We need a six-axis arc welding robot with a hollow wrist, for job shops that weld frames, brackets and racks in short runs. Their trouble is the torch cable: outside the arm it catches on fixtures and wears out, so on ours it runs inside the forearm and wrist. The cable is 28 mm thick. The robot bolts to a floor or a steel stand and comes dressed to weld, with torch, wire feeder (up to 10 kg) and a standard 15 kg D300 wire spool, about 20 kg with its holder. Where those two ride is up to you.

I want at least 1.45 m from the turning axis to the tool flange, and 150° of swing to each side. Payload is 6 kg including the torch, with its centre of mass up to 150 mm out from the flange and 100 mm off its axis. The three main axes should reach 140°/s and the three wrist axes 200°/s, and it should return to a point within ±0.1 mm. Keep the dressed robot under 220 kg, so that an ordinary workshop hoist can place it. Welding is 350 A at 60% duty, with shielding gas at 4 bar. The cabinet is settled and feeds the motors at 230 V. Expect spatter, grinding dust and splashes: IP54.

We'd build about 300 a year. It's a middle-priced machine: buyers compare us with the big names and expect to pay less, but a robot that stops a weld cell costs us the customer. Processes and suppliers are open. Tell me plainly where it's tight.

## Design

## What the welding job loads

The worst case is the arm stretched level, with 6 kg held 150 mm beyond the flange and 100 mm off its axis. The links are 195 mm from axis 1 to the shoulder, 650 mm to the elbow, then 645 mm along the forearm and 210 mm across it. Reach is 195 + 650 + √(645² + 210²) + 101 = 1,624 mm to the flange.

Estimated masses are 28 kg for the lower arm, 23 kg for the elbow with its drives, 10 kg for the upper arm, 4 kg for the wrist, and 13 kg for a full-weight feeder on its shelf. With their levers from the shoulder in metres:

9.81 × (6×1.60 + 4×1.37 + 10×1.16 + 23×0.76 + 13×0.46 + 28×0.33) ≈ 580 N m.

That figure steers most of the layout.

## Where the heavy things ride

| Choice | Alternative | Why it loses |
|---|---|---|
| Spool on the turret | Spool on the elbow | 200 N × 0.65 m adds 130 N m, giving 710 against a 600 N m shoulder |
| Feeder behind the elbow | Feeder on the turret | The torch cable would have to cross the moving elbow before it enters the forearm |
| Cables up through axis 1 | Loop round the outside | It must follow 330° of swing where it can snag |
| Two beams with the cable between | One beam | The wrist would be held on one side, with both wrist drives crowded into one beam |
| Axis 6 motor in the upper arm | Motor on the wrist | Its leads would flex through axis 5, beside the torch cable |

## Six drives against their loads

Joint torque is motor torque × ratio × 0.8, or the reducer's rating if that is lower. Axis 4 first loses 1.2 N m to the drag of its large hollow input. All motors may run at 5,000 rpm.

| Axis | Motor | Total ratio | Top speed | Motor rpm | Rated N m | Static need, N m |
|---|---|---|---|---|---|---|
| 1 | 750 W | 162.5 | 163°/s | 4,415 | 310 | none on a level floor |
| 2 | 1,500 W | 161 | 169°/s | 4,535 | 600 | 580 |
| 3 | 750 W | 141 | 169°/s | 3,970 | 269 | 160, feeder off |
| 4 | 400 W | 91.4 | 301°/s | 4,590 | 44 | 20 |
| 5 | 100 W | 87.3 | 220°/s | 3,200 | 22 | 20 |
| 6 | 100 W | 49.1 | 398°/s | 3,260 | 12 | 6 |

Axes 1 to 3 use cycloidal reducers, whose own bearings carry the links. Axes 4 to 6 use strain-wave units, which are light and have little backlash. Peaks may reach twice the rated torque, the static load included. Axis 5 also bears the reaction of axis 6's 1.5 to 1 bevel gears: 59 N × (0.25 + 0.10 / 1.5) m, plus 1.6 N m for the wrist itself, is 20 N m.

## Cables through turning joints

Three trunks of 28, 18 and 12 mm rise through a fixed sleeve of 54 mm bore in axis 1. The motor therefore stands to one side and drives a 110-tooth centre gear by a 22-tooth pinion. About a metre of each trunk lies free between its clip in the base drum and the turret, so 165° of swing twists it by 165° per metre.

Axis 4 has the same problem. A belt drives its 70 mm hollow input from a motor beside the barrel. An aluminium guide tube of 50 mm bore takes the torch cable. The four 6 mm leads of the wrist motors lie outside it, in the 6.5 mm between the tube's 53 mm waist and the 66 mm bore of a sleeve. Behind the sleeve they form a two-turn coil that opens and closes.

The 70 mm² welding cable carries 350 × √0.6 = 271 A effective, or 3.9 A/mm².

## A wrist with an empty middle

Reducer 5 in the near beam turns the wrist housing. The far side runs on a ball bearing round reducer 6. Reducer 6 drives a 22-tooth bevel pinion, which meshes with a hollow 33-tooth gear on the flange. The cable passes through 50 mm bores there and 44 mm in the torch adapter. Both wrist motors lie across the upper arm above the cable, so the arm arches over it.

The bevel pair needs fitting: one shim per gear, ground until the teeth mark in the middle. Axis 6 also moves when axis 5 does, so the controller must drive both together.

## Stops beyond the software limits

On axis 1 a turret rib meets a polyurethane pad 1° past the range. Axes 2 and 3 have polyurethane arcs inside the lower arm's discs, 2° past theirs, struck by steel segments. Only axis 3's forward buffer lies further on, at +82°, because the harness ends that range at +20°. Two hardened dowels per segment carry the blow into the reducer's flange.

## Materials and processes at 300 a year

This volume pays for patterns and core boxes, but hardly for steel casting dies. Cast walls generally get 1.5° of draft, and most machined faces 3 mm of stock.

| Pieces | Material | Process |
|---|---|---|
| Base, turret, lower arm | Ductile iron | Sand-cast, milled |
| Elbow housing, upper arm, wrist housing | A356, T6 | Sand-cast, milled |
| Elbow and beam covers | A356 | Sand-cast, milled |
| Spur and bevel gears | 16MnCr5 | Turned; hobbed or milled teeth; case-hardened |
| Tool flange | 42CrMo4 | Turned, drilled |
| Guide tube, torch adapter, driven pulleys | 6061-T6 | Turned; pulley grooves milled |
| Roll sleeve, cable guide | Acetal | Turned |
| Steel plates, brackets, shelf | DC01, S235, S355 | Laser-cut, bent where needed |
| Stop segments | S355 | Plasma-cut, milled, reamed |
| Buffers | Polyurethane | Sawn or milled |
| Gaskets | NBR; foam under the floor | Laser; steel-rule die |

Iron gives the lower arm stiffness close to the shoulder. Further out it costs too much. Without its drives and small parts the elbow is about 6 kg of aluminium castings; iron with the same walls adds 10 kg, and 10 × 0.76 × 9.81 = 75 N m, where the shoulder has 20 to spare.

Motors with brakes and absolute encoders, reducers, bearings, seals, belts, plugs, feeder, spool holder, collision sensor and torch are bought.

## Building and servicing it

1. Fit the sleeve and stop pads to the base. Lower on the turret with reducer 1, and screw it from below.
2. Fit drive 2, then the lower arm with its buffers. Build the elbow aside with drives 3 and 4, and hang it on.
3. Add the upper arm, lay in the wrist leads, then fit the guide tube and seal round them.
4. Fit the wrist, set the bevel mesh, then fit and tension the wrist's belts.
5. Pull in the harness plugs first, one at a time. Close the covers and floor, then mount the welding equipment.

The encoder battery has its own hatch, and belt 4 its own port. Conduits and grommets are split. Renewing a buffer on axis 2 or 3 means taking the arm off that joint.

## Check against the brief

| Target | Verdict |
|---|---|
| Reach 1.45 m | Met: 1,624 mm |
| Swing 150° each way | Met: 165° |
| 140°/s main, 200°/s wrist | Gearing allows it: lowest are 163 and 220°/s. At the target speeds motors 1 to 4 run above their rated 3,000 rpm, so their torque there must be checked on the makers' curves, axis 2 first |
| 6 kg payload | Axes 3, 4 and 6 have ample static margin; axis 2 needs an estimated 580 of 600 N m and axis 5 20 of 22, both to be tested |
| Feeder 10 kg | At rest the shelf's neck is safe: 100 N × 250 mm in the worst pose, on 54 × 8 mm less two 6.6 mm screw holes, is 57 MPa, where S355 yields at 355. In motion, to be tested |
| Spool and holder 20 kg | At rest the bracket screws are safe: 200 N × 125 mm / 50 mm / 2 is 250 N of pull on each upper one, and the 181 mm side offset brings about as much shear; an M10 of class 8.8 has a proof load of about 34 kN. In motion, to be tested |
| Cable 28 mm | Fits; narrowest passage 44 mm. Its bend radius with axis 5 at 110° is still to be worked out and held against the cable maker's limit. Flex life to be tested |
| ±0.1 mm | To be tested |
| Under 220 kg | Estimated at 196 kg dressed, about 200 with a 10 kg feeder; to be weighed. It has threads for three M10 eyebolts; the pose in which it hangs level is to be worked out |
| 350 A at 60% | Cable 3.9 A/mm²; heating to be tested |
| Gas at 4 bar | Inlet coupling met: rated 10 bar; the whole line is to be leak-tested |
| 230 V | Met: all six motors are 230 V types, on power plugs for 250 V or more |
| Floor or stand | Four 18 mm holes on a 275 mm square take M16 bolts; the anchoring is to be tested |
| IP54 | To be tested; water under the turret skirt leaves by two 8 mm drains |
| Middle price | Not costed; needs suppliers' prices at 300 a year before release |
| No stopped weld cells | Not shown: the life of reducers and bearings must be calculated for a typical welding cycle |

The tight places:

- **Shoulder torque.** About 3% static margin, before the weight of cables. Add the cables to the sum before release, and weigh the first arm. If the sum passes 600 N m, axis 2 needs a larger reducer, and past 615 N m a larger motor too.
- **Wrist bend.** Axis 5 has about 2 N m to spare when the payload's centre is at both its limits, before the effort of bending the torch cable. Measure that on a length of cable; if it takes more, drive 5 must grow.
- **Harness at the elbow.** Past +20° on axis 3 the 32 mm conduit bends tighter than the 96 mm radius I want, to an estimated 59 mm at +80°. Run the first robot over the full range and inspect it. A worn harness stops the weld cell, so the controller stops axis 3 at +20°, until a longer bow of conduit, which the model doesn't have, is worked out and shown to keep 96 mm. That costs work low down and close to the base, and the buffer at +82° comes too late to spare the harness.
- **Leaning right back.** With axis 2 more than 64° back, the controller stops axis 3 at −74°, or the feeder would meet the cable guard.
- **Heavy casting bosses.** Section the first turret, elbow and upper arm castings to look for voids.

design.py (build123d, millimetres) builds the pieces and their assembly, and ends with product, the parts list, where each made piece names the folder of its shop programs. Its other words: bodies: what moves as one, the first standing still; joins: how the copies of a body hold; joints: a tree, each at 0 in the pose drawn; couples: gears, screws, belts and cables; cables: drawn only; order: each copy with the way it comes from, and how far; show: about six seconds of the product at work; stands: false if it is held, hung or bolted down; mounted: what a wall, door or bench holds; yearly: how many are made in a year; spec: the ratings, loads, sizes and flows of such a product; drives: what moves each axis; tools: tool points with their payload; unit: two parts of one bought reducer or screw; tolerances: datums, sizes and fits that matter, by piece. Part 1 of 5:

FILE: design.py
"""Six-axis hollow-wrist arc welding robot, with feeder, spool and torch."""

import functools
import math
from bisect import bisect
from itertools import accumulate
from typing import NamedTuple

from build123d import *


# Outlines are lists of circles (u, v, radius), anticlockwise and joined by tangents; a negative radius is hollow.
# Profiles are lists of (radius, height) or (radius, height, blend). Rows are (along, from, to, low, high, fullness, parting).

# ---- axes and pose
SHOULDER_X, SHOULDER_Z = 195, 460  # axis 2 from axis 1 and from the floor
LOWER_ARM = 650  # axis 2 to axis 3
ELBOW_OFFSET = 210  # axis 3 to axis 4
UPPER_ARM = 645  # axis 3 to axis 5, along axis 4
POSE = {1: 120, 2: -25, 3: 2, 4: -5, 5: 72, 6: 0}  # degrees from each axis' zero
LIMITS = {1: (-165, 165), 2: (-70, 100), 3: (-80, 80), 4: (-150, 150), 5: (-110, 110), 6: (-360, 360)}
RANGES = {**LIMITS, 3: (LIMITS[3][0], 20)}  # the controller's; further forward on axis 3 the harness would bend tighter than 96

# ---- common sizes
DRAFT = 1.5  # of cast walls, degrees
STOCK = 3  # on cast faces that are machined
LEAD = 0.5  # lead-in chamfer of seats and pilots
EDGE_BREAK = 0.4  # chamfer on cut edges that a hand meets; on the castings it is in the programs alone
PLAY, SLIP, PRESS, PIN_FIT = 0.03, 0.15, 0.03, 0.03  # off the diameter of a pilot, a loose collar, the N7 seat of a bearing, the hole of a pressed pin
PLASTIC_PRESS, CLAMP_GAP = 0.08, 0.5  # on the diameter of a seat in acetal; under what clamps a bearing's ring
GROMMET_GRIP = 0.04
GASKET, GASKET_GAP = 1, 0.8  # rubber sheet, free and squeezed
FOAM, FOAM_GAP = 3, 2  # closed-cell EPDM under the thin floor plate, free and squeezed
PITCH = {3: 0.5, 4: 0.7, 5: 0.8, 6: 1, 8: 1.25, 10: 1.5, 12: 1.75, 16: 2}  # ISO metric coarse
TAP_DRILL = {3: 2.5, 4: 3.3, 5: 4.2, 6: 5, 8: 6.8, 10: 8.5, 12: 10.2}
CLEAR = {3: 3.4, 4: 4.5, 5: 5.5, 6: 6.6, 8: 9, 10: 11, 16: 18}
HEAD = {3: 5.5, 4: 7, 5: 8.5, 6: 10, 8: 13, 10: 16, 16: 24}  # ISO 4762
KEY = {3: 2.5, 4: 3, 5: 4, 6: 5, 8: 6, 10: 8, 16: 14}
SPOT = {4: 8, 5: 10, 6: 12, 8: 15, 10: 18, 16: 28}  # spot faces and counterbores


class Servo(NamedTuple):
    name: str
    frame: float
    length: float
    spigot: float
    pcd: float
    screw: int
    flange: float
    shaft: float
    reach: float
    key: float
    grams: int


class Reducer(NamedTuple):
    name: str
    flange: float  # across, thick, and its face from the output face
    thick: float
    seat: float
    pilot: float
    length: float
    pcd: float
    count: int
    screw: int
    output: float
    out_pcd: float
    out_count: int
    out_screw: int
    ratio: float
    torque: float  # rated, N m
    nose: float  # where the case begins, behind the output face
    race: float  # depth of the main bearing's section
    front: float  # thickness of the output's front plate
    input: float
    bore: float
    grams: int


# ---- bought drives; the motors run at 3,000 rpm rated and 5,000 at most, and all have sealed shafts
SERVO_130 = Servo("AC servo motor 130, 1500 W, 4.78 N m, 230 V 8 A, 24 V brake, 23-bit absolute encoder", 130, 190, 110, 145, 8, 12, 22, 55, 6, 8200)
SERVO_80 = Servo("AC servo motor 80, 750 W, 2.39 N m, 230 V 4.2 A, 24 V brake, 23-bit absolute encoder", 80, 180, 70, 90, 6, 8, 16, 40, 5, 3600)
SERVO_60 = Servo("AC servo motor 60, 400 W, 1.27 N m, 230 V 2.8 A, 24 V brake, 23-bit absolute encoder", 60, 140, 50, 70, 5, 6.5, 14, 35, 0, 1800)
SERVO_40 = Servo("AC servo motor 40, 100 W, 0.32 N m, 230 V 1 A, 24 V brake, 23-bit absolute encoder", 40, 104, 30, 46, 4, 5.5, 8, 25, 0, 700)
REDUCER_1 = Reducer("hollow cycloidal reducer 50C, 32.5 to 1, 490 N m, bore 62", 222, 24, 55, 182, 68, 208, 8, 8, 150, 120, 9, 10, 32.5, 490, 8, 10, 25, 72, 62, 14600)
REDUCER_2 = Reducer("cycloidal reducer 60N, 161 to 1, 600 N m", 183, 20, 38, 152, 70, 170, 12, 8, 140, 100, 12, 8, 161, 600, 8, 10, 25, 35, 12, 8900)
REDUCER_3 = Reducer("cycloidal reducer 42N, 141 to 1, 412 N m", 159, 17, 35, 130, 65, 146, 12, 6, 116, 76, 9, 8, 141, 412, 8, 10, 25, 28, 12, 6300)
REDUCER_4 = Reducer("strain wave reducer, large-bore unit, 50 to 1, 76 N m, bore 70", 150, 10, 26, 124, 58, 138, 12, 5, 104, 90, 8, 5, 50, 76, 6, 8, 22, 90, 70, 3200)
REDUCER_5 = Reducer("strain wave reducer, unit 17, 80 to 1, 22 N m", 79, 7, 31, 60, 35, 70, 6, 4, 48, 22, 6, 5, 80, 22, 3, 6, 13, 28, 0, 700)
REDUCER_6 = REDUCER_5._replace(name="strain wave reducer, unit 17, 30 to 1, 8.8 N m", ratio=30, torque=8.8)
SERVOS = {1: SERVO_80, 2: SERVO_130, 3: SERVO_80, 4: SERVO_60, 5: SERVO_40, 6: SERVO_40}
REDUCERS = {1: REDUCER_1, 2: REDUCER_2, 3: REDUCER_3, 4: REDUCER_4, 5: REDUCER_5, 6: REDUCER_6}
STATOR_END, POWER_AT, BRAKE_END, ENCODER_AT = 0.58, 0.68, 0.8, 0.9  # shares of a motor's length
SPIGOT_L, FLAT, KEY_RISE, SET_SCREW_AT, INPUT_GAP = 3, 0.5, {5: 2, 6: 2.5}, 15, 5
DISC_T, ECCENTRIC, POSTS = 8.5, 1.5, 6  # cycloid discs, and the carrier's posts that pass through them
PILOT_DEPTH = 4  # of the recess that centres an output flange
DOWEL, DOWEL_AT = (5, 16), {1: (60, 20), 2: (30, 0), 3: (22, 0), 4: (45, 90)}  # one clocks each output: radius and angle
DOWEL_HOLE = DOWEL[0] - PIN_FIT
DIAMOND_LAND, DIAMOND_RELIEF = 1, 30  # a pin beside a pilot has a diamond head, so that it only clocks: its two lands, and the degrees by which the flanks fall away
O_RING, O_GROOVE = 2, (1.5, 2.8)  # cord; groove deep and wide
SEALING_RING = (10.2, 14, 1)  # DIN 7603, under each grease plug
LEAD_GROMMETS = {"elbow": (38, 6, 10), "bridge": (24, 6, 8)}  # split: hole, each of four leads, their spacing; a plug passes the hole beside the other leads
GROMMET_L = 10
MARK = (9, 18, 1)  # zero mark; each is stuck on in line with its mate when the axes are calibrated
ZERO_SLOT, ZERO_NOTCH, ZERO_RUN = (6, 5), (3, 2), 32  # wide and deep; at an axis' zero a key drops into the slots of both its links
ZERO_ANGLE = {1: 145, 2: 90, 3: -6, 6: 180}
OVERRUN = {1: 1, 2: 2, 3: 2}  # degrees from each of the LIMITS to its buffer

# ---- base; its front is +x
FOOT, FOOT_CORNER, FOOT_T, ANCHOR_SQUARE = 320, 22, 28, 275
FOOT_PIN_AT, FOOT_PIN = (146, 112), (10, 12)  # two H7 holes under the foot locate the robot on its stand
DRUM_TOP, DECK_Z, DECK_UNDER = 152, 114, 95  # rim, seat of reducer 1, seats of its screws
TROUGH_Z, TROUGH_DRAIN, TROUGH_ANGLES = 112, (8, 18), (240, 285)  # what comes in under the skirt stays above the deck, and runs out through the drum's wall: across, deep
DRUM = [(178, -3), (174.5, DRUM_TOP, 1), (167, DRUM_TOP, 1), (165, TROUGH_Z, 5), (88, TROUGH_Z, 4), (86, 121), (25, 121), (24, 106), (25, 92), (76, 92), (82, 103, 5), (166, 103, 5), (169, -3)]
RIB_T, RIB_LOW, RIB_FROM, RIB_TO, RIB_ANGLE = 7, 72, 72, 169, 40  # four ribs under the deck
DRAIN_1_AT, DRAIN_1_Z, DRAIN_1_RIB = (66, RIB_ANGLE + 180), 101, (22, 15)  # old grease leaves reducer 1 below, along a thick rib to the drum's wall
DRAIN_1_BORE, DRAIN_1_SEAL, DRAIN_1_THREAD = 6, 14, 12
LOOP_R, LOOP_Z = {"weld": 136, "power": 146, "signal": 152}, {"weld": 25, "power": 48, "signal": 65}  # each trunk's slack loop in the drum
LOOP_CLIP, CLIP_GRIP = {"weld": 130, "power": 98, "signal": 84}, 1  # the angle of each one's clip, and how far under a bare trunk's diameter its lining closes
FLOOR = [(0, 0, 173), (-160, 89.5, -10), (-246.5, 65.5, 14), (-246.5, -65.5, 14), (-160, -89.5, -10)]  # rebate under drum and box, for the plate that closes them
FLOOR_Z, FLOOR_T, FLOOR_PLAY, LEDGE = 9, 2.5, 0.5, (11, 23, 42)  # that rebate's depth, the plate, and the cast ledge: wide, high, high at the wall
FLOOR_PITCH, FLOOR_BOX_HOLES = 30, [(-190, 74), (-238, 74), (-255, 30)]  # degrees between its screws round the drum, and those on each side of the box
BOX_REAR, BOX_HALF, BOX_TOP, BOX_WALL, BOX_PLATE_T = -265, 80, 140, 8, 12  # connector box behind the drum
BOX_PASSAGE = (110, 88)  # from the box into the drum: wide, high
HATCH_X, HATCH, LID, LID_T = -223, (62, 104), (78, 136), 3  # battery hatch and its lid
PORT_Z, PORT, PANEL, PANEL_T = 68, (110, 92), (146, 124), 5  # opening and plate of the connectors
STOP_1_R, STOP_1_TOP, STOP_1_PAD = 147, 197, (32, 39, 10)  # cast stop of axis 1, and the pad on each flank
STOP_1_LUG, STOP_1_BUTTRESS, STOP_1_ROOT = (130, 164), (118, 171), 4  # its inner and outer radius; those of its buttress: inner radius, top; the fillet under each flank
STOP_1_FOOT, STOP_1_PLINTH = (54, 76, 150), 10  # its pedestal: long, wide, top; how far its plinth stands out from each flank
SLEEVE_1, SLEEVE_1_BORE, SLEEVE_1_COLLAR, SLEEVE_1_TOP = 60, 54, (78, 5), 221
SLEEVE_1_TAIL, SLEEVE_1_BELL = (70, 20), 7  # it runs on through the deck and ends in a bell mouth, so that the trunks touch no iron
TRUNKS = {"power": (12, 11, 18), "signal": (13, -12, 12), "weld": (-12, 0, 28)}  # place in that sleeve, and diameter
EARTH_X, EARTH_V, LUG, WASHER = -70, -38, (8.5, 1.7, 20, 4.8), (5.3, 10, 1)  # earth screws of base and plate; lug: wide, thick, long, tube

# ---- turret
SKIRT_Z, DISH_TOP, MOTOR_1_Z = 155, 222, 228
CASE_1_Z = DECK_Z + REDUCER_1.seat
DISH = [(0, SKIRT_Z - STOCK), (175, SKIRT_Z - STOCK), (176, 208, 14), (160, DISH_TOP, 14), (52, DISH_TOP, 4), (49, MOTOR_1_Z, 3), (0, MOTOR_1_Z)]
DISH_ROOM = [(0, 100), (166, 128), (175, 140), (175, SKIRT_Z - STOCK), (168, SKIRT_Z - STOCK), (168, 205, 8), (156, 214, 8), (115, 214, 5), (114, CASE_1_Z - STOCK), (88, CASE_1_Z - STOCK), (88, 184), (92, 188), (92, 213, 5), (48, 213, 3), (45, 208), (0, 208)]
REAR_RIM = [(165, 160), (174, 160), (191, 192, 10), (190, 208, 10), (178, 232, 5), (160, 232, 4), (154, 218)]
REAR_RIM_ROOM = [(160, 172), (170, 172), (182, 195, 5), (181, 205, 5), (172, 222, 3), (165, 222, 3), (160, 212)]
REAR_RIM_ARC = 126
EAR = [(100, 208, 13), (150, 208, 13), (SHOULDER_X, SHOULDER_Z, 110)]
EAR_NEAR, EAR_FAR, EAR_EDGE = -27, 32, 9
EAR_FOOT = [(200, 62, 166, -96, 96, 2.4, 0), (235, 78, 176, -72, 76, 2.6, 0), (290, 88, 208, -44, 50, 3, 0), (345, 92, 238, -27, 34, 3, 0), (385, 100, 255, -18, 22, 3, 0)]
EAR_ROOM = [(190, 118, 156, -56, 56, 2.4, 0), (225, 100, 163, -56, 60, 2.4, 0), (255, 95, 178, -46, 50, 2.6, 0), (295, 98, 200, -31, 37, 3, 0), (355, 104, 232, -16, 22, 3, 0)]
HUB_Y = -68  # both reducers meet the lower arm here
MOTOR_2_Y, POCKET_2_Y = 35, 8
SIDE_WALL = [(-88, 204, 10), (126, 204, 10), (126, 312, 10), (52, 342, 10), (-56, 342, 10), (-88, 300, 10)]
SIDE_Y, SIDE_T, SIDE_GUSSET = -178, 10, 70
STAND_WALL = [(-84, 204, 10), (6, 204, 10), (6, 290, 10), (-84, 290, 10)]
STAND_Y, STAND_WALL_T = 178, 15
GEAR_MODULE, PINION_TEETH, GEAR_TEETH, GEAR_Z, GEAR_W, BACKLASH = 1.5, 22, 110, 186, 15, 0.08
MOTOR_1_Y = -GEAR_MODULE * (PINION_TEETH + GEAR_TEETH) / 2
PINION_POCKET, PINION_HUB, PINION_TOP = 44, 28, 220
INPUT_1, INPUT_1_PCD, INPUT_1_BORE = 88, 75, 62  # hub of reducer 1 that carries the centre gear
SEAL_1 = (SLEEVE_1, 80, 8)
SEAL_1_Z = 211
ENTRY_1, ENTRY_1_SPIGOT, ENTRY_1_FLANGE, ENTRY_1_PCD = 64, 6, (102, 8), 90  # split grommet in a screwed frame, which closes the sleeve and holds the trunks
POST_AT, POST, POST_TURN = (73, -126), (20, 68), 233  # carries the clip that holds the harness
COUPLING_2, COUPLING_2_POST, COUPLING_2_FREE = (28, 88), (0, 104), 54  # motor 2's angled plug is too large for the sleeve, so its lead unplugs on a post: across, long; place; length ahead of the clip
STOP_RIB, STOP_RIB_T = [(108, 167), (118, 167), (128, 158), (172, 158), (172, 204), (108, 204)], 14  # meets the pads of axis 1
STOP_HEAD, STOP_HEAD_T = [(108, 201), (172, 201), (164, 216), (108, 216)], 40  # ties that rib to the dish
EYE_AT, EAR_EYE_Y, EAR_FLAT, EYE_THREAD = [(-58, -135), (-40, 135)], 8, 108, (10, 19)  # the robot is lifted by three eyebolts DIN 580, two on the dish and one on the ear
EAR_HOLE_AT = (130, 343)

# ---- lower arm; z runs from axis 2 to axis 3
ARM_PARTING, ARM_WALL = -84, 6
ARM = [(-12, -62, 68, -160, -60, 4.5, ARM_PARTING), (110, -57, 76, -162, -58, 4.5, ARM_PARTING), (330, -47, 71, -158, -58, 4.5, ARM_PARTING), (560, -36, 65, -150, -58, 4.5, ARM_PARTING), (662, -42, 53, -146, -60, 4.5, ARM_PARTING)]
DISC_FACE, DISC_FLOOR, DISC_SEAT, DISC_SKIRT, DISC_EDGE = -98, -92, -91, -36, 9
DISC_R = {2: 102, 3: 90}
SCOOP = {2: 116, 3: 108}  # how far from its axis each end of the arm lies open
SEAT_D = {2: 118, 3: 94}  # recess for the heads of the screws
LUG_TOP, LUG_ARC, LUG_ANGLE = -63, 10, {2: -60, 3: 90}  # stop lugs inside the discs
BUFFER_W, BUFFER_T = 16, 30  # a polyurethane arc lies on each side of each lug, and is renewed after a crash
SEGMENT_W, SEGMENT_T, SEGMENT_ARC = {2: 16, 3: 15}, 40, 51  # they meet the ends of a steel segment
SEGMENT_FIRST, SEGMENT_HOLES, SEGMENT_SLOT = {2: 3, 3: 8}, 2, (14, 9)  # its screws, from that one of the reducer on, and the slots for their heads
SEGMENT_PIN, SEGMENT_PIN_ANGLES = {2: (8, 40), 3: (6, 32)}, (10, 20)  # two hardened dowels between the screws take the blow into the pin holes of the reducer's flange
HUB_SEAL = 20  # recess for the O-ring round each grease drain
CLAMP_Y, CLAMP_AT = -165, [(32, 124), (34, 524)]
INNER_CLAMP_Y, INNER_CLAMP_NUT = -141, (12, 12)  # the screw of each outer clip also holds a clamp inside the arm, by the nut on its foot: across, long

# ---- elbow housing; x runs along the upper arm from axis 3
BOSS_R, BOSS_NEAR, BOSS_FAR, MOTOR_3_Y, POCKET_3_Y = 87, -30, 27, 30, 4
SHELF_Z = 88
BOSS = [(-69, -56, 14), (0, 0, BOSS_R), (26, 81, 10), (-72, 81, 10)]
NECK_ANGLE = 43
NECK = [(0, -85, 40, -27, 25, 4, 0), (90, -89, 44, -31, 30, 3.6, 0), (160, -90, 56, -44, 44, 3, 0), (230, -89, 40, -54, 54, 2.8, 0), (284, -86, 0, -50, 50, 2.6, 0)]
NECK_ROOM = [(90, -81, 34, -23, 22, 3.4, 0), (160, -83, 44, -37, 37, 3, 0), (205, -82, 30, -44, 44, 2.8, 0), (232, -62, 10, -38, 38, 2.6, 0)]
BARREL_REAR, BARREL_FRONT, OUTPUT_4_X = 37, 263, 269
CASE_4_X = OUTPUT_4_X - REDUCER_4.seat
BARREL = [(0, 34), (52, 34), (58, 46, 10), (70, 100, 80), (72, 205, 25), (83, 232, 20), (83, 266), (0, 266)]
BARREL_ROOM = [(0, 4), (50, 14), (55, 26), (52, 34), (28, 34), (28, 52), (51, 52, 5), (63, 100, 80), (65, 222), (59, 228), (59, 246), (73, 246), (73, 266), (83, 266), (88, 276), (82, 288), (0, 306)]
HATCH_4 = [(86, 140, 12), (114, 110, 12), (229, 146, 14), (229, 258, 14), (118, 262, 14), (72, 190, -30)]
WINDOW_4 = [(128, 152, 12), (206, 152, 12), (206, 246, 12), (132, 246, 12)]
HATCH_4_Y, HATCH_4_SCREWS = -84, [(235, 263), (235, 148), (166, 124), (113, 266), (170, 267), (96, 158)]
TOP_LUG, TOP_LUG_T = [(176, 268, 6), (222, 268, 6), (199, 286, 10)], 16
BELT_PITCH, BELT_W, BELT_BACK, BELT_LAND = 5, 9, 1.17, 0.57  # HTD 5M
BELT_TOOTH = (3, 1.9)
GROOVE, GROOVE_DEPTH = 3.2, 2.2
BELTS = {4: (64, 35, 96), 5: (24, 22, 139), 6: (24, 22, 118)}  # teeth: reducer's pulley, motor's pulley, belt
LOBE_X, LOBE_END, LOBE_R, LOBE_HOLE = 172, 222, 56, 68  # belt housing of axis 4
LOBE_FRONT, BELT_PORT, BELT_COVER, BELT_COVER_T = 221, [(0, 0, 36), (-13, 26, 10), (-13, -26, 10)], [(0, 0, 54), (-22, 47, 6), (-22, -47, 6)], 2.5  # belt 4 is laid on and tried through this port
BELT_COVER_HOLES = [(35, 30), (-21, 47), (-21, -47), (35, -30)]  # from the motor's shaft
NECK_BOSS_AT, BARREL_BOSS_AT = (100, 6), (-66, 71, 204)
COUPLING, COUPLING_CLIP_AT = (22, 56), (-68, 128, 192)  # the wrist's harness unplugs behind the cover
PLATE_4_T, PLATE_5_T, SLOT = 6, 5, 4  # motor plates; their slots set the belts
GUIDE, GUIDE_BORE, GUIDE_FLANGE, GUIDE_PCD, GUIDE_SPIGOT = 68, 50, (96, 6), 82, 3  # bush that leads the torch cable in
GUIDE_TUBE, GUIDE_TUBE_STEP, SEAL_4 = 55, 52, (55, GUIDE, 8)  # a tube that turns with the upper arm parts that cable from the motors' leads, and closes the elbow
GUIDE_WAIST, GUIDE_WAIST_X = 53, 160  # it is turned down where those leads lie along it
SLEEVE_4, SLEEVE_4_BORE, SLEEVE_4_COLLAR, SLEEVE_4_END, SLEEVE_4_LIP = 69, 66, (78, 3), 176, 8
LEAD_ANGLES, COIL_R, COIL_X = (140, 118, 62, 40), 44, (124, 13)  # the leads of motors 5 and 6 lie between tube and sleeve, and behind it in a slack coil: its start and pitch
LEAD_SEAL_T = 8  # sealant round those leads, where they leave the sleeve's lip
COIL_START, COIL_RUN = 105, 50  # degrees: where the coil begins, and how far each lead runs on from it into the sleeve
INPUT_4, INPUT_4_PCD, INPUT_4_X = REDUCER_4.input, 80, 199

# ---- elbow cover
COVER_WALL, COVER_FLANGE = 4.5, 6
PANEL_4 = [(166, 166, 20), (208, 176, 22), (206, 228, 22), (160, 242, 18)]
PANEL_4_FOOT = [(134, 152, 20), (206, 164, 26), (208, 238, 24), (138, 244, 18)]
PANEL_4_Y = -110
SPOUT_MOUTH, SPOUT_ANGLE, SPOUT_LENGTH, SPOUT_R, SPOUT_Y, SPOUT_WALL = (93, 118), 44, 76, 26, -109, 12
SPOUT_BOSS, SPOUT_BOSS_AT = SPOT[4] + 2 * COVER_WALL, HATCH_4_SCREWS[5]  # the wall runs on inside the spout, round the seat of the screw beside it
GLAND_THREAD, GLAND_COLLAR, GLAND_BORE = (36, 1.5, 10), (42, 12), 28  # screwed into the spout: thread, pitch, length; the collar that locks on the conduit; the way of the leads
OUTLET_X, OUTLET_Z, OUTLET_Y, OUTLET_PLATE = 98, 208, -99, (20, 70, 2)  # plate for the sensor and air outlets

# ---- upper arm; x as in the elbow, the origin on axis 4
BEAM = [(UPPER_ARM, 0, 54), (420, -196, 300), (362, 4, 100), (296, 72, 20), (310, -2, 22), (415, -92, -105), (575, -72, -42)]
BEAM_IN, BEAM_FLOOR, BEAM_PAD, BEAM_OUT, BEAM_WALL, BEAM_COVER = 65, 71, 73, 88, 6, 20
BEAM_SCREWS = [(322, 92), (500, 87), (612, 57), (691, -14), (592, -28), (490, 3), (353, 1), (288, 36)]
NOTCH, NOTCH_ANGLES, NOTCH_FLOOR = 14, (100, 75, 75, -15, -110, -105, -65, -170), 7  # in the covers, for the heads of those screws
ROOT_X, ROOT_SEAT, ROOT_BORE, ROOT_SPOT = 265, 283, SLEEVE_4_BORE, 101
ROOT_ANGLES = (-54, -18, 18, 54)  # of the screws on each side, where a driver passes under the bridge
ROOT = [(0, ROOT_X - STOCK), (82, ROOT_X - STOCK), (82, 292, 40), (72, 342), (0, 342)]
ROOT_ROOM = [(0, 226), (80, 242), (86, 254), (82, ROOT_X - STOCK), (28, ROOT_X - STOCK), (28, ROOT_SEAT + STOCK), (53, ROOT_SEAT + STOCK, 2), (64, 332), (0, 332)]
CHIN = [(282, -86), (340, -18)]
BRIDGE_Z, BRIDGE_END, BRIDGE_HOLE_X = 44, 462, 315
MOTOR_ROOM = [(304, 56, 6), (441, 56, 6), (450, 87, 6), (348, 90, 6), (322, 92, -11), (304, 73, 6)]
MOTOR_5_Z = 72
OUTPUT_5_Y, INPUT_5, INPUT_5_PCD, INPUT_5_Y = 49, 28, 20, 87

# ---- wrist; x runs along axis 6 from the wrist's centre
RING_REAR, RING_FRONT, WRIST_HALF = 15.5, 78, 62
RING = [(0, RING_REAR), (50, RING_REAR, 4), (52, 38, 6), (62, 46, 8), (62, RING_FRONT + STOCK), (0, RING_FRONT + STOCK)]
CHEEK_R, CHEEK_NEAR, CHEEK_FAR, CHEEK_SEAT, CHEEK_WALL, CHEEK_CAP = 46, -36, 26, -39, 30, 32
BULGE = (54, -52, 23)  # grease boss under the ring: x, z, radius
GEAR_ROOM, GEAR_ROOM_X, PINION_ROOM, WRIST_BORE = 90, 19.5, 63, 54
BUSH_X, BUSH_COLLAR, BUSH_SEAL, BUSH_SEAL_X = 16.5, (60, 2.5), (55, 63, 5), 33  # with a lip seal in the bevel gear it closes the gear room toward the torch cable
BUSH_PRESS = 0.06  # on that bush's diameter, H7/s6, so that it stays tight when the aluminium is warm
SHIM_T, SHIM_SHEET = 1.5, 2  # one under reducer 6 and one behind the bevel gear; each is ground to suit from that sheet, so either gear is set 0.5 in or out
GEAR_SHIM = (70.2, 78)
BEVEL_MODULE, BEVEL_TEETH, BEVEL_W = 2.5, (22, 33), 8  # the fitter laps each hardened pair in together
BEVEL_PLAY, BEVEL_RELIEF = 0.06, 0.1  # off each tooth at the pitch circle, and off each flank at tip and root
TRUNNION_BEARING, FLANGE_BEARING, SEAL_6 = (60, 78, 10), (70, 100, 13), (80, 100, 10)
TRUNNION_BOSS, TRUNNION_FLOAT = 64, 0.4  # a boss inside the far beam is faced this far from that bearing's inner ring, so that it can't walk out
BEARING_6_X, RETAINER_FRONT, RETAINER_PCD = 62, 93, 112
FLANGE_X, FLANGE_D, FLANGE_T, FLANGE_BORE, FLANGE_PCD, GEAR_6_PCD = 101, 100, 7, 50, 86, 60.5
ADAPTER_T, SENSOR_PCD, FLANGE_PIN = 13, 76, 5
SENSOR_SPIGOT, SENSOR_PIN_ANGLE = (62, 3), 150  # a recess in the adapter centres the sensor, and a pin clocks it
SENSOR_LINER, SENSOR_LIP = (48, 54), 2  # the sensor's own insulation lies between its housing and the core that carries the current

# ---- sheet metal and welding equipment
CONDUIT_PLATE, CONDUIT_PLATE_T = [(-91, 203, 5), (130, 203, 5), (130, 318, 5), (-44, 318, 5), (-91, 272, 5)], 2.5
GUARD, GUARD_FOOT, GUARD_T, GUARD_BEND = [(-62, 0), (62, 0), (62, 52), (-22, 112), (-62, 112)], 32, 3, 3
STAND, STAND_T = [(-82, 226, 10), (6, 226, 10), (6, 290, 10), (0, 352, -20), (-30, 428, 10), (-81, 392, 60), (-162, 327, 10)], 8
STAND_SPACER = (22, 48)  # four of them set the bracket off, so that motor 3 passes it when axis 2 leans right back
SPOOL_ARM, SPOOL_ARM_T = [(-144, 332, 10), (-68, 332, 10), (-68, 365, 10), (-426, 736, 20), (-264, 514, -10), (-266, 476, 10)], 8
SPOOL_X, SPOOL_Z, SPOOL_BOLTS, SPOOL_ARM_BOLTS, HOSE_CLIP_AT = -220, 474, 34, [(-136, 340), (-78, 340), (-104, 390)], (-422, 738)
SPOOL, SPOOL_W, SPOOL_BORE, SPOOL_CORE, SPOOL_DRIVE = 300, 103, 50.5, 180, (44.5, 10)  # ISO 544 D300 spool; the last is its driving hole
SPOOL_COVER, SPOOL_COVER_W, SPOOL_RIM, SPOOL_GAP = 314, 126, 80, 14
SPOOL_DRUM, SPOOL_SPINDLE = (50, 104, 5), 30  # the braked drum that takes the spool, its flange, and the spindle in it
SHELF_T, SHELF_BEND, SHELF_CRANK, SHELF_DROP, SHELF_X = 8, 10, 30, 22, (-22, -96, -400)  # front, first bend, rear
SHELF_NECK, SHELF_W, SHELF_SHOULDER = 54, 96, -150
RAIL_T, RAIL_BEND, RAIL_X, RAIL_HIGH, RAIL_BOLTS = 3, 3, (-152, -400), (42, 74), [(x, y) for x in (-215, -330) for y in (-22, 22)]
RAIL_HOLES, RAIL_PITCH = 9, 24
FEEDER, FEEDER_AT, FEEDER_TILT, FEEDER_FEET, FEEDER_FOOT, FEEDER_OUTLET = (300, 160, 186), (-123, 132), 7.5, (-48, -240), 36, 74
LOUVRES, LOUVRE, FEEDER_KNOB, FEEDER_CONNECTOR = [(x, z) for x in (-47, -135, -223) for z in (81, 99, 117, 135)], (70, 9, 4), (-45, 169, 20), (46, 40)
BRACKET_Y = STAND_Y + STAND_SPACER[1]
SPOOL_FOOT, SPOOL_RIBS, SPOOL_THREAD = 12, 16, 20
FUNNEL_ANGLE, HOSE_ANGLE, FUNNEL_L = 153, 108, 34  # the wire leaves on a tangent to the pack, at the middle of its width
CLIP_T, CLIP_W, CLIP_FOOT = 2, 15, 7.5  # cushioned clips: band with lining, its width, from the bundle to the screw
WELD_CONDUIT, HARNESS_CONDUIT, WIRE_HOSE, TORCH_CABLE = TRUNKS["weld"][2], 32, 12, 28
SOCKET_AT, SOCKET_FLANGE, SOCKET_HOLES = [(-32, -20), (32, -20)], 50.8, (39.67, 3.73)  # signal and power; MIL-DTL-5015 shell 28
SOCKET_D, SOCKET_THREAD, SIGNAL_INSERT = 41.3, 44.45, 80  # its body, its thread of 1 3/4-18, and the degrees by which the signal socket's insert is turned from the key
INLETS = {"gas": (-38, 29, 10), "feeder": (38, 29, 12)}  # place and thread, pitch 1
WELD_AT, WELD_THREAD, WELD_HEAD, WELD_TAIL, WELD_NUT, WELD_KEY = (0, 27), 26, (38, 20), 18, (32, 6), 5  # insulated socket for the welding current
BOARD, BOARD_T, BOARD_Y, BOARD_HOLES, STANDOFF = (54, 60), 1.6, -19, (45, 51), (4.2, 8)
BOARD_CORNER, BATTERY_PLUG, ENCODER_PLUG = 2, (0, -22), (0, 14)
BATTERY, BATTERY_Y, BATTERY_HOLES = (57, 32, 18), 30, 30  # holder for two cells of 14.5 x 50.5
LARGE_SOCKET, ENCODER_SOCKET, SMALL_SOCKET, END_SOCKETS = (20, 18), (17, 18), (12, 10), 19  # on the motors: thread, pitch 1, and length; the smallest motor has them this far apart on its end
STRAIGHT_PLUG, SLIM_PLUG, ANGLED_PLUG, SMALL_PLUG = (28, 56), (24, 56), (32, 86, 36), (14, 20, 22)  # across, to the end or the corner, leg
PULLEY_W, PULLEY_FLANGE, PULLEY_HUB, PULLEY_AT = 11, 1.5, 6.5, {4: 14.5, 5: 6, 6: 6}  # the last from the motor's face
PLATE_4, PLATE_5 = (72, 104, 0), (46, 64, -12)  # motor plates: wide, high, middle from the shaft
SENSOR_D, SENSOR_FOOT, TORCH_THREAD, NECK_STRAIGHT, LINER = 88, 10, 30, 19, 6
SWIVEL, SWIVEL_COLLAR = (36, 12, 30), (42, 6)  # rotary power joint in the sensor: across, out of it, in it
SENSOR_END, BOOT_END, NUT_END, NECK_BEND, NECK_TURN, NECK_R, NECK_D, NOZZLE = 170, 208, 272, 356, 20, 110, 16, (20, 26, 54)

UP, DOWN = (Align.CENTER, Align.CENTER, Align.MIN), (Align.CENTER, Align.CENTER, Align.MAX)
CUT = Mode.SUBTRACT


def top(z, x=0, y=0):
    return Plane((x, y, z), (1, 0, 0), (0, 0, 1))


def under(z, x=0, y=0):
    return Plane((x, y, z), (1, 0, 0), (0, 0, -1))


def near(y, x=0, z=0):
    return Plane((x, y, z), (1, 0, 0), (0, -1, 0))


def far(y, x=0, z=0):
    return Plane((x, y, z), (1, 0, 0), (0, 1, 0))


def front(x, y=0, z=0):
    return Plane((x, y, z), (0, 1, 0), (1, 0, 0))


def rear(x, y=0, z=0):
    return Plane((x, y, z), (0, 1, 0), (-1, 0, 0))


def side(hand, y, x=0, z=0):
    """The near (-1) or the far (1) face that lies y from the middle."""
    return far(y, x, z) if hand > 0 else near(-y, x, z)


def polar(r, degrees, u=0, v=0):
    return u + r * math.cos(math.radians(degrees)), v + r * math.sin(math.radians(degrees))


def spots(plane, points):
    """Places on a face; each one's z points out of the metal."""
    return [plane.location * Pos(u, v) for u, v in points]


def circle(plane, pcd, count, start=0):
    return spots(plane, [polar(pcd / 2, start + 360 * k / count) for k in range(count)])


def grid(plane, wide, high):
    return spots(plane, [(u * wide / 2, v * high / 2) for u, v in ((1, 1), (-1, 1), (-1, -1), (1, -1))])


def raised(places, height):
    return [place * Pos(0, 0, height) for place in places]


def radial(plane, r, degrees):
    """A place on a face, with its x pointing away from the face's middle."""
    return Plane(plane.location * Rot(0, 0, degrees) * Pos(r, 0))


def oblong(wide, high, r, u=0, v=0):
    """The outline of a rectangle with round corners."""
    return [(u + a * (wide / 2 - r), v + b * (high / 2 - r), r) for a, b in ((1, 1), (-1, 1), (-1, -1), (1, -1))]


def flipped(outline):
    """The same outline as a far or a lower face sees it."""
    return [(u, -v, r) for u, v, r in outline[::-1]]


def arcs(outline, inset=0):
    """Start, middle, end, centre and radius of each arc of an outline."""
    ways = []
    for (u, v, r), (p, q, s) in zip(outline, outline[1:] + outline[:1]):
        ways.append(math.degrees(math.atan2(q - v, p - u) - math.asin((s - r) / math.hypot(p - u, q - v))))
    out = []
    for (u, v, r), a, b in zip(outline, ways[-1:] + ways, ways):
        turn = (b - a) % 360 if r > 0 else -((a - b) % 360)
        out.append((*(polar(r - inset, a - 90 + turn * f, u, v) for f in (0, 0.5, 1)), (u, v), r - inset))
    return out


def rim(outline, plane=Plane.XY, inset=0):
    parts, edges = arcs(outline, inset), []
    for (start, middle, end, _, _), following in zip(parts, parts[1:] + parts[:1]):
        edges += [Edge.make_three_point_arc(start, middle, end), Edge.make_line(end, following[0])]
    return plane * Wire(edges)


def plate(outline, plane=Plane.XY, inset=0):
    return Face(rim(outline, plane, inset))


def slab(outline, plane, high, low=0, inset=0, edge=0, draft=DRAFT):
    """A cast pad that narrows from its plane up to high and down to low, with rounded edges."""
    levels = sorted({low, 0, high})
    solid = Solid.make_loft([rim(outline, plane.offset(h), inset + abs(h) * math.tan(math.radians(draft))) for h in levels], ruled=True)
    if edge:
        ends = [e for e in solid.edges() if any(h and all(abs(plane.to_local_coords(e @ t).Z - h) < 1e-4 for t in (0, 0.5, 1)) for h in levels)]
        solid = solid.fillet(edge, ends)
    return solid


def blended(profile):
    """A profile as a face in the plane of x and z."""
    face = Face(Wire.make_polygon([(p[0], 0, p[1]) for p in profile]))
    for x, z, blend in (p for p in profile if len(p) > 2):
        face = face.fillet_2d(blend, [v for v in face.vertices() if math.hypot(v.X - x, v.Z - z) < 1e-6])
    return face


def turned(profile, plane=Plane.XY, arc=360, start=0):
    """A solid of revolution about the plane's normal."""
    return plane * Solid.revolve(blended(profile).rotate(Axis.Z, start), arc, Axis.Z)


def ring(inner, outer, low, high):
    return turned([(inner / 2, low), (outer / 2, low), (outer / 2, high), (inner / 2, high)])


def sector(r, wide, high, arc, start=0):
    return turned([(r - wide / 2, 0), (r + wide / 2, 0), (r + wide / 2, high), (r - wide / 2, high)], arc=arc, start=start)


def boss(d, high, plane, low=0, edge=0):
    """A round cast boss, d across at its end."""
    r = d / 2 + (high - low) * math.tan(math.radians(2 * DRAFT))
    return turned([(0, low), (r, low), (d / 2, high, edge) if edge else (d / 2, high), (0, high)], plane)


def prism(points, plane, low, high):
    return Solid.extrude(Face(plane.offset(low) * Wire.make_polygon(points)), plane.z_dir * (high - low))


def blend(body, addition, radius, where=lambda point: True):
    """Two bodies as one, with a fillet where they meet."""
    union = body.fuse(addition).solid()
    return union.fillet(radius, [edge for edge in new_edges(body, addition, combined=union) if where(edge @ 0.5)])


def drill(places, d, depth):
    with Locations(*places):
        Cylinder(d / 2, depth, align=DOWN, mode=CUT)


def spot_face(places, d, above=2 * STOCK):
    with Locations(*places):
        Cylinder(d / 2, above, align=UP, mode=CUT)


def tap(places, m, depth):
    """Blind tapped holes; the drill goes two pitches deeper than the tap."""
    core, end = TAP_DRILL[m] / 2, depth + 2 * PITCH[m]
    hole = turned([(0, 0), (m / 2, 0), (m / 2, -depth), (core, -depth), (core, -end), (0, -end)])
    add([place * hole for place in places], mode=CUT)


def seat(plane, d, depth, above=2 * STOCK):
    """A bore with a lead-in."""
    add(turned([(0, above), (d / 2 + LEAD, above), (d / 2 + LEAD, 0), (d / 2, -LEAD), (d / 2, -depth), (0, -depth)], plane), mode=CUT)


def face_off(plane, outline, above=2 * STOCK):
    extrude(plate(outline, plane), above, dir=plane.z_dir, mode=CUT)


def mark_flat(name):
    face_off(MARKS[name], oblong(MARK[0] + 3, MARK[1] + 6, 5.5))


def zero_slot(name, size=ZERO_SLOT):
    wide, deep = size
    face_off(ZEROS[name].offset(-deep), [(0, 0, wide / 2), (ZERO_RUN, 0, wide / 2)], deep + STOCK)


def section(x, y0, y1, z0, z1, n, mid, slope):
    """The outline across X at x: y0 to y1 wide at height mid, z0 to z1 high; n is 2 for an ellipse, 6 nearly square."""
    y, half, edges = (y0 + y1) / 2, (y1 - y0) / 2, []
    for high in (z1 - mid, z0 - mid):
        lean = min(slope * abs(high), 0.6 * half)
        turns = [k * math.pi / 400 for k in range(401)]
        rise = [abs(math.sin(t)) ** (2 / n) if 0 < k < 400 else 0 for k, t in enumerate(turns)]
        fine = [Vector(x, y + (half - lean * r) * math.copysign(abs(math.cos(t)) ** (2 / n), math.cos(t)), mid + high * r) for t, r in zip(turns, rise)]
        run = [0, *accumulate((b - a).length for a, b in zip(fine, fine[1:]))]
        places = [(bisect(run, s := run[-1] * k / 12) - 1, s) for k in range(1, 12)]
        points = [fine[0], *(fine[i] + (fine[i + 1] - fine[i]) * ((s - run[i]) / (run[i + 1] - run[i])) for i, s in places), fine[-1]]
        ways = [Vector(0, -lean, way * high).normalized() * (run[-1] / 12) for way in (1, -1)]
        edges.append(Edge.make_spline(points, ways, parameters=list(range(13)), scale=False))
    return Wire(edges)


def even(rows, count=14):
    """Rows at even steps, on curves that pass through the given ones and never overshoot them."""
    steps = [b[0] - a[0] for a, b in zip(rows, rows[1:])]
    rates = [[(v - u) / h for u, v in zip(a, b)] for a, b, h in zip(rows, rows[1:], steps)]
    slopes = [rates[0], *([2 * p * q / (p + q) if p * q > 0 else 0 for p, q in zip(a, b)] for a, b in zip(rates, rates[1:])), rates[-1]]
    out = []
    for i in range(count):
        s, k = i * sum(steps) / (count - 1), 0
        while k < len(steps) - 1 and s > steps[k]:
            s, k = s - steps[k], k + 1
        t, h = s / steps[k], steps[k]
        out.append([(1 + 2 * t) * (1 - t) ** 2 * a + t * (1 - t) ** 2 * h * p + t * t * (3 - 2 * t) * b + t * t * (t - 1) * h * q for a, b, p, q in zip(rows[k], rows[k + 1], slopes[k], slopes[k + 1])])
    return out


def flowing(rows, angle=90, wall=0):
    """A smooth limb through rows, along the line that rises by angle from +x toward +z; low and high are y."""
    at = Plane((0, 0, 0), (math.cos(math.radians(angle)), 0, math.sin(math.radians(angle))), (0, 1, 0))
    rows = [(r[0], r[1] + wall, r[2] - wall, r[3] + wall, r[4] - wall, *r[5:]) for r in rows]
    return Solid.make_loft([at * section(*r, math.tan(math.radians(DRAFT))) for r in even(rows)])


def pitch_radius(teeth):
    return teeth * BELT_PITCH / (2 * math.pi)


def centres(axis):
    """The distance between the pulleys at which an axis' belt is tight."""
    big, small = (pitch_radius(n) for n in BELTS[axis][:2])
    free = BELTS[axis][2] * BELT_PITCH - math.pi * (big + small)
    return (free + math.sqrt(free ** 2 - 8 * (big - small) ** 2)) / 4


# ---- faces and patterns of holes, each in its piece's coordinates
ANCHORS = grid(top(FOOT_T), ANCHOR_SQUARE, ANCHOR_SQUARE)  # M16
CARRIER_1_SCREWS = circle(under(DECK_UNDER), REDUCER_1.out_pcd, REDUCER_1.out_count)
LID_SCREWS = grid(top(BOX_TOP, HATCH_X), LID[0] - 34, LID[1] - 14)
PANEL_FACE = rear(BOX_REAR, 0, PORT_Z)
PANEL_SCREWS = grid(PANEL_FACE, PANEL[0] - 16, PANEL[1] - 16) + spots(PANEL_FACE, [(0, v * (PANEL[1] / 2 - 8)) for v in (1, -1)])
EARTH_SCREW = spots(under(DECK_UNDER), [(EARTH_X, 0)])
FOOT_PINS = [under(0, hand * FOOT_PIN_AT[0], hand * FOOT_PIN_AT[1]).location for hand in (-1, 1)]
STOP_1_ANGLE, STOP_1_BACK = 180 - LIMITS[1][1] - OVERRUN[1], STOP_RIB_T / 2 + STOP_1_PAD[2]  # the flanks lie behind the line on which the turret's rib arrives
STOP_1_FACES = [Plane(Rot(0, 0, -hand * STOP_1_ANGLE) * side(hand, -STOP_1_BACK, -STOP_1_R, STOP_1_TOP - STOP_1_PAD[1] / 2).location) for hand in (-1, 1)]
STOP_1_LOW = STOP_1_TOP - STOP_1_PAD[1] - STOP_1_ROOT  # the plinth, as milled
FLOOR_HOLES = [polar(FLOOR[0][2] - LEDGE[0] / 2, FLOOR_PITCH * k) for k in range(-5, 6)] + [(x, hand * y) for x, y in FLOOR_BOX_HOLES for hand in (-1, 1)]
FLOOR_SCREWS = spots(under(FLOOR_Z), FLOOR_HOLES)
TROUGH_DRAINS = [Rot(0, 0, angle) * front(DRUM[0][0] - 1, 0, TROUGH_Z + TROUGH_DRAIN[0] / 2 - 1).location for angle in TROUGH_ANGLES]
DRAIN_1_SEAT = radial(top(DECK_Z), *DRAIN_1_AT)
DRAIN_1_MOUTH = Rot(0, 0, DRAIN_1_AT[1]) * front(DRUM[0][0] - 2, 0, DRAIN_1_Z).location
DRAIN_1_L = DRUM[0][0] - DRAIN_1_AT[0] + DRAIN_1_BORE / 2
LOOP_D = {name: TRUNKS[name][2] for name in LOOP_CLIP}
LOOP_SCREWS = {name: Rot(0, 0, LOOP_CLIP[name] + 180) * under(LOOP_Z[name] + d / 2 + CLIP_T, d / 2 + CLIP_FOOT - LOOP_R[name]).location for name, d in LOOP_D.items()}
CASE_1_SCREWS = circle(under(CASE_1_Z), REDUCER_1.pcd, REDUCER_1.count, 22.5)
MOTOR_1_FACE = top(MOTOR_1_Z, 0, MOTOR_1_Y)
MOTOR_1_SCREWS = circle(MOTOR_1_FACE, SERVO_80.pcd, 4, 45)
NIPPLE_1 = spots(top(MOTOR_1_Z), [(-30, 64)])
VENT_1 = spots(top(MOTOR_1_Z), [(-66, -24)])  # lets air and old grease out
POST_SCREW = spots(top(MOTOR_1_Z), [POST_AT])
COUPLING_2_SCREW = spots(top(MOTOR_1_Z), [COUPLING_2_POST])
ENTRY_1_SCREWS = circle(top(MOTOR_1_Z), ENTRY_1_PCD, 4, 45)
GUARD_FACE = Plane((*polar(164, 208), 235), (*polar(1, 298), 0), (0, 0, 1))
DECK_PLUGS = circle(top(TROUGH_Z), 280, 4, 20)  # these holes hold base and turret on the mill, and are then plugged
TURRET_PLUGS = spots(top(DISH_TOP), [polar(134, a) for a in (60, 150, 180, 310)])
DISH_EYES, EAR_EYE = spots(top(MOTOR_1_Z), EYE_AT), top(SHOULDER_Z + EAR_FLAT, SHOULDER_X, EAR_EYE_Y)
EAR_HOLE = near(EAR_NEAR, *EAR_HOLE_AT)
GUARD_SCREWS = spots(GUARD_FACE, [(-40, 0), (40, 0)])
CASE_2_FACE = near(HUB_Y + REDUCER_2.seat, SHOULDER_X, SHOULDER_Z)
CASE_2_SCREWS = circle(CASE_2_FACE, REDUCER_2.pcd, REDUCER_2.count)
MOTOR_2_FACE = far(MOTOR_2_Y, SHOULDER_X, SHOULDER_Z)
MOTOR_2_SCREWS = circle(MOTOR_2_FACE, SERVO_130.pcd, 4, 45)

NIPPLE_2 = spots(MOTOR_2_FACE, [(0, 75)])  # a grease gun's coupler of 15 passes the motor
CONDUIT_PLATE_SCREWS = spots(near(SIDE_Y), [(-88, 206), (126, 206)])
CONDUIT_CLAMP_SCREWS = spots(near(SIDE_Y), [(-36, 316), (80, 316)])
STAND_SCREWS = grid(far(STAND_Y, -39, 256), 70, 50)
HUBS = {2: (REDUCER_2, 0), 3: (REDUCER_3, LOWER_ARM)}
HUB_SCREWS = {n: circle(near(DISC_SEAT, 0, z), r.out_pcd, r.out_count, 90 + 180 / r.out_count) for n, (r, z) in HUBS.items()}
HUB_PLUGS = [near(DISC_SEAT, 0, z).location for r, z in HUBS.values()]
ARM_CLAMP_SCREWS = spots(near(CLAMP_Y), CLAMP_AT)
CASE_3_FACE = near(HUB_Y + REDUCER_3.seat)
CASE_3_SCREWS = circle(CASE_3_FACE, REDUCER_3.pcd, REDUCER_3.count, 15)
MOTOR_3_FACE = far(MOTOR_3_Y)
MOTOR_3_SCREWS = circle(MOTOR_3_FACE, SERVO_80.pcd, 4, 45)
NIPPLE_3 = spots(MOTOR_3_FACE, [(0, 54)])
SHELF_SCREWS = spots(top(SHELF_Z), [(-62, -10), (-62, 12), (-36, -10), (-36, 12)])
CASE_4_FACE = front(CASE_4_X, 0, ELBOW_OFFSET)
CASE_4_SCREWS = circle(CASE_4_FACE, REDUCER_4.pcd, REDUCER_4.count, 15)
GUIDE_FACE = rear(BARREL_REAR, 0, ELBOW_OFFSET)
GUIDE_SCREWS = circle(GUIDE_FACE, GUIDE_PCD, 4, 45)
LOBE_FACE = rear(LOBE_X, centres(4), ELBOW_OFFSET)
LOBE_SCREWS = grid(LOBE_FACE, 24, 88)
BELT_FACE = front(LOBE_FRONT, centres(4), ELBOW_OFFSET)
BELT_COVER_SCREWS = spots(BELT_FACE, BELT_COVER_HOLES)
NECK_BOSS, COUPLING_FACE = near(CASE_3_FACE.origin.Y, *NECK_BOSS_AT), near(*COUPLING_CLIP_AT)
GUIDE_SEAT = GUIDE_SPIGOT + SEAL_4[2]
ELBOW_COVER_SCREWS = spots(near(HATCH_4_Y), HATCH_4_SCREWS)
LEAD_HOLE = far(48, 120, 112)  # the leads of motors 3 and 4 leave here
OUTLET_FACE = rear(OUTLET_X, OUTLET_Y, OUTLET_Z)
OUTLET_SCREWS = spots(OUTLET_FACE, [(0, -29), (0, 29)])
OUTLETS = spots(OUTLET_FACE, [(0, -13), (0, 11)])
SPOUT = Plane((SPOUT_MOUTH[0], SPOUT_Y, SPOUT_MOUTH[1]), (0, 1, 0), (-polar(1, SPOUT_ANGLE)[0], 0, -polar(1, SPOUT_ANGLE)[1]))
ROOT_SCREWS = spots(front(ROOT_SEAT), [polar(REDUCER_4.out_pcd / 2, half + angle) for half in (0, 180) for angle in ROOT_ANGLES])
HANDS = {5: -1, 6: 1}  # axis 5 is driven in the near beam, axis 6 in the far one
WRIST_MOTOR_X = {n: UPPER_ARM - math.sqrt(centres(n) ** 2 - MOTOR_5_Z ** 2) for n in HANDS}
WRIST_SEATS = {n: side(h, BEAM_PAD - SHIM_T * (n == 6), UPPER_ARM) for n, h in HANDS.items()}
TRUNNION_STOP = near(WRIST_HALF + TRUNNION_FLOAT, UPPER_ARM)
WRIST_CASE_SCREWS = {n: circle(side(h, BEAM_PAD, UPPER_ARM), REDUCER_5.pcd, REDUCER_5.count, 30) for n, h in HANDS.items()}
WRIST_PLATE_SCREWS = {n: [side(h, BEAM_PAD, WRIST_MOTOR_X[n] + u, MOTOR_5_Z - 36).location for u in (-14, 14)] for n, h in HANDS.items()}
BEAM_COVER_SCREWS = {h: [side(h, BEAM_OUT, x, z).location for x, z in BEAM_SCREWS] for h in (-1, 1)}
SPOUT_SEAT = SPOUT.offset(-1)  # of its grommet
BRIDGE_HOLE = under(BRIDGE_Z, BRIDGE_HOLE_X, 0)  # the leads of motors 5 and 6 rise here
CHEEK_SCREWS = circle(far(CHEEK_SEAT), REDUCER_5.out_pcd, REDUCER_5.out_count, 30)
WRIST_PLUGS = [under(BULGE[1] - BULGE[2], BULGE[0]).location, top(WRIST_HALF, BULGE[0]).location]  # grease goes in below and out above
WRIST_PLUG_DEPTHS = [abs(place.position.Z) - GEAR_ROOM / 2 + 2 for place in WRIST_PLUGS]
RETAINER_SCREWS = circle(front(RING_FRONT), RETAINER_PCD, 6, 30)
RETAINER_RING = front(RING_FRONT + CLAMP_GAP - O_GROOVE[0])  # seat of the O-ring that closes the gap under the retainer
OUTPUT_FACES = {1: top(DECK_Z), 2: far(HUB_Y), 3: far(HUB_Y, 0, LOWER_ARM), 4: rear(OUTPUT_4_X)}  # of the links, under the reducers
DOWELS = {n: spots(face, [polar(*DOWEL_AT[n])]) for n, face in OUTPUT_FACES.items()}
MARKS = {"arm": near(DISC_FACE - 2, 74, LOWER_ARM - 8), "elbow": near(-81.5, 255, ELBOW_OFFSET), "upper": near(-80.5, 271), "wrist": near(-61, 68),
         "nose": front(UPPER_ARM + BEAM[0][2] - 1, -78)}  # the last is the mate of the wrist's
NOSE_FLAT = oblong(24, 40, 1, -4)
ZEROS = {"drum": radial(top(DRUM_TOP), 173, ZERO_ANGLE[1]), "skirt": radial(under(SKIRT_Z), 173, -ZERO_ANGLE[1]),
         "ear": radial(near(EAR_NEAR, SHOULDER_X, SHOULDER_Z), DISC_R[2] - 3, ZERO_ANGLE[2]), "neck": radial(near(BOSS_NEAR + 3), DISC_R[3], ZERO_ANGLE[3]),
         **{n: radial(far(DISC_SKIRT, 0, z), DISC_R[n] - 12, -ZERO_ANGLE[n]) for n, (_, z) in HUBS.items()},
         "retainer": radial(under(0), RETAINER_PCD / 2, ZERO_ANGLE[6]), "flange": radial(under(0), FLANGE_D / 2 - 0.5, ZERO_ANGLE[6])}


# ---- castings: the body and its cored room, then the machined piece
@functools.cache
def base_body():
    def wedge(inner, outer, more):
        """The stop's outline between two radii, with that much on each flank."""
        half = lambda r: r * math.tan(math.radians(STOP_1_ANGLE)) - STOP_1_BACK + more
        return [(-r, hand * (half(r) - 4), 4) for r, hand in ((inner + 4, 1), (outer - 4, 1), (outer - 4, -1), (inner + 4, -1))]

    middle, length = (BOX_REAR - STOCK - 140) / 2, -BOX_REAR + STOCK - 140
    drum = turned([(0, -STOCK), *DRUM[:2], (0, DRUM_TOP)])
    foot = slab(oblong(FOOT, FOOT, FOOT_CORNER), top(-STOCK), FOOT_T + STOCK - 1, edge=4)
    box = slab(oblong(length + 5, 2 * BOX_HALF + 8, 12, middle), top(-STOCK), BOX_TOP + 2 * STOCK - 0.5, draft=1.1)
    with BuildPart() as outside:  # foot and connector box, blended into the drum
        add([blend(drum, addition, 4, lambda point: point.Z > 0) for addition in (foot, box)])
        add([boss(SPOT[16] + 2, 2, Plane(place), -4) for place in ANCHORS])
        add(turned([(0, -10), (174, -10), (171, DRUM_TOP + 1), (0, DRUM_TOP + 1)]), mode=CUT)
    with BuildPart() as hollow:  # the core of the box
        add(slab(oblong(length - 2 * BOX_PLATE_T, 2 * (BOX_HALF - BOX_WALL) + 8, 10, middle + 3), top(-STOCK - 1), BOX_TOP - BOX_PLATE_T + STOCK + 1, edge=4, draft=0))
        add(turned([(0, -10), (179, -10), (181, DRUM_TOP), (0, DRUM_TOP)]), mode=CUT)
        add(slab(oblong(70, BOX_PASSAGE[0], 12, -175), top(-STOCK - 1), BOX_PASSAGE[1] + STOCK, edge=6))
        add(slab(oblong(*HATCH, 10, HATCH_X), under(BOX_TOP + 2 * STOCK), BOX_PLATE_T + 3 * STOCK))
    with BuildPart() as ledge:  # carries the floor plate
        wide, high, root = LEDGE
        extrude(plate(FLOOR, top(-STOCK), 1), root + STOCK - 1, dir=(0, 0, 1))
        add(Solid.make_loft([rim(FLOOR, top(z), inset) for z, inset in ((-STOCK - 1, wide), (high, wide), (root, 0))], ruled=True), mode=CUT)
    with BuildPart() as base:
        add(turned(DRUM))
        add(outside.part)
        rib = oblong(RIB_TO - RIB_FROM, RIB_T + 2, 4, (RIB_TO + RIB_FROM) / 2)
        add([Rot(0, 0, RIB_ANGLE + 90 * k) * slab(rib, under(106), 106 - RIB_LOW) for k in range(4)])
        drain = oblong(RIB_TO - DRAIN_1_AT[0] + 14, DRAIN_1_RIB[0], 4, (RIB_TO + DRAIN_1_AT[0]) / 2 - 3)
        add(Rot(0, 0, DRAIN_1_AT[1]) * slab(drain, under(DRAIN_1_Z + 7), DRAIN_1_RIB[1] + 2, edge=3))
        add([boss(15, 0, Plane(place), place.position.Z - 106, 1) for place in LOOP_SCREWS.values()])
        long, wide, high = STOP_1_FOOT
        (inner, outer), (heel, shoulder) = STOP_1_LUG, STOP_1_BUTTRESS
        add(slab(oblong(long, wide, 6, 2 - heel - long / 2), top(110), high - 110, edge=3))
        add(slab(wedge(heel + 1, outer - 2, STOP_1_PLINTH), top(high - 4), STOP_1_LOW + 6 - high))
        add(slab(wedge(heel, STOP_1_R, STOCK - 1), top(high - 4), shoulder + 4 - high, edge=2))
        add(slab(wedge(inner, outer, STOCK), top(high - 4), STOP_1_TOP + 4 - high, edge=2))
        add(hollow.part, mode=CUT)
        add(ledge.part)
    return base.part


def base_room():
    """The opening behind the connector plate."""
    return prism([(u * PORT[0] / 2, v * PORT[1] / 2) for u, v in ((1, 1), (-1, 1), (-1, -1), (1, -1))], PANEL_FACE, -BOX_PLATE_T - 6, 10)


@functools.cache
def make_base():
    with BuildPart() as base:
        add(base_body())
        add(base_room(), mode=CUT)
        face_off(under(0), oblong(2 * FOOT, 2 * FOOT, 10))
        spot_face(ANCHORS, SPOT[16])
        drill(ANCHORS, CLEAR[16], FOOT_T)
        spot_face([top(DECK_Z + PILOT_DEPTH)], 180)  # seat of reducer 1
        seat(top(DECK_Z + PILOT_DEPTH), REDUCER_1.output, PILOT_DEPTH)
        seat(top(DECK_Z), SLEEVE_1_COLLAR[0], SLEEVE_1_COLLAR[1], LEAD)
        drill([top(DECK_Z)], SLEEVE_1_TAIL[0] + 2 * LEAD, 30)
        spot_face(CARRIER_1_SCREWS, SPOT[10])
        spot_face(EARTH_SCREW, SPOT[10])
        tap(EARTH_SCREW, 5, 11)
        drill(CARRIER_1_SCREWS, CLEAR[10], DECK_Z - DECK_UNDER + 1)
        low = STOP_1_LOW - STOP_1_FACES[0].origin.Z
        for flank in STOP_1_FACES:  # each runs out into the plinth in a fillet
            across = Plane(flank.origin, flank.z_dir, (0, 0, 1))
            extrude(across * blended([(0, low, STOP_1_ROOT), (2 * STOP_1_PLINTH, low), (2 * STOP_1_PLINTH, -low), (0, -low)]), STOP_1_PAD[0] + 4, both=True, mode=CUT)
        drill([DRAIN_1_SEAT], DRAIN_1_SEAL, O_GROOVE[0])  # grease outlet
        drill([DRAIN_1_SEAT], DRAIN_1_BORE, DECK_Z - DRAIN_1_Z)
        drill([DRAIN_1_MOUTH], TAP_DRILL[DRAIN_1_THREAD], DRAIN_1_L)
        tap([DRAIN_1_MOUTH], DRAIN_1_THREAD, 17)
        tap(LOOP_SCREWS.values(), 6, 12)
        drill(FOOT_PINS, *FOOT_PIN)
        zero_slot("drum")
        drill(DOWELS[1], DOWEL_HOLE, DOWEL[1] / 2 + 1)
        drill(raised(DECK_PLUGS, 1), 8, 12)
        r, deep = TROUGH_DRAIN[0] / 2, TROUGH_DRAIN[1]  # drains of the trough; each ends in the drill's point
        add([place * turned([(0, 0), (r, 0), (r, -deep), (0, -deep - 0.6 * r)]) for place in TROUGH_DRAINS], mode=CUT)
        face_off(under(FLOOR_Z), flipped(FLOOR), FLOOR_Z)  # floor plate
        tap(FLOOR_SCREWS, 4, 9)
        face_off(top(BOX_TOP, HATCH_X - 10), oblong(102, 2 * BOX_HALF + 60, 10))  # battery hatch
        drill(LID_SCREWS, 5, BOX_PLATE_T + 5)
        face_off(PANEL_FACE, oblong(220, 220, 10), 10)  # connector plate
        drill(PANEL_SCREWS, 5, BOX_PLATE_T + 10)
    return base.part
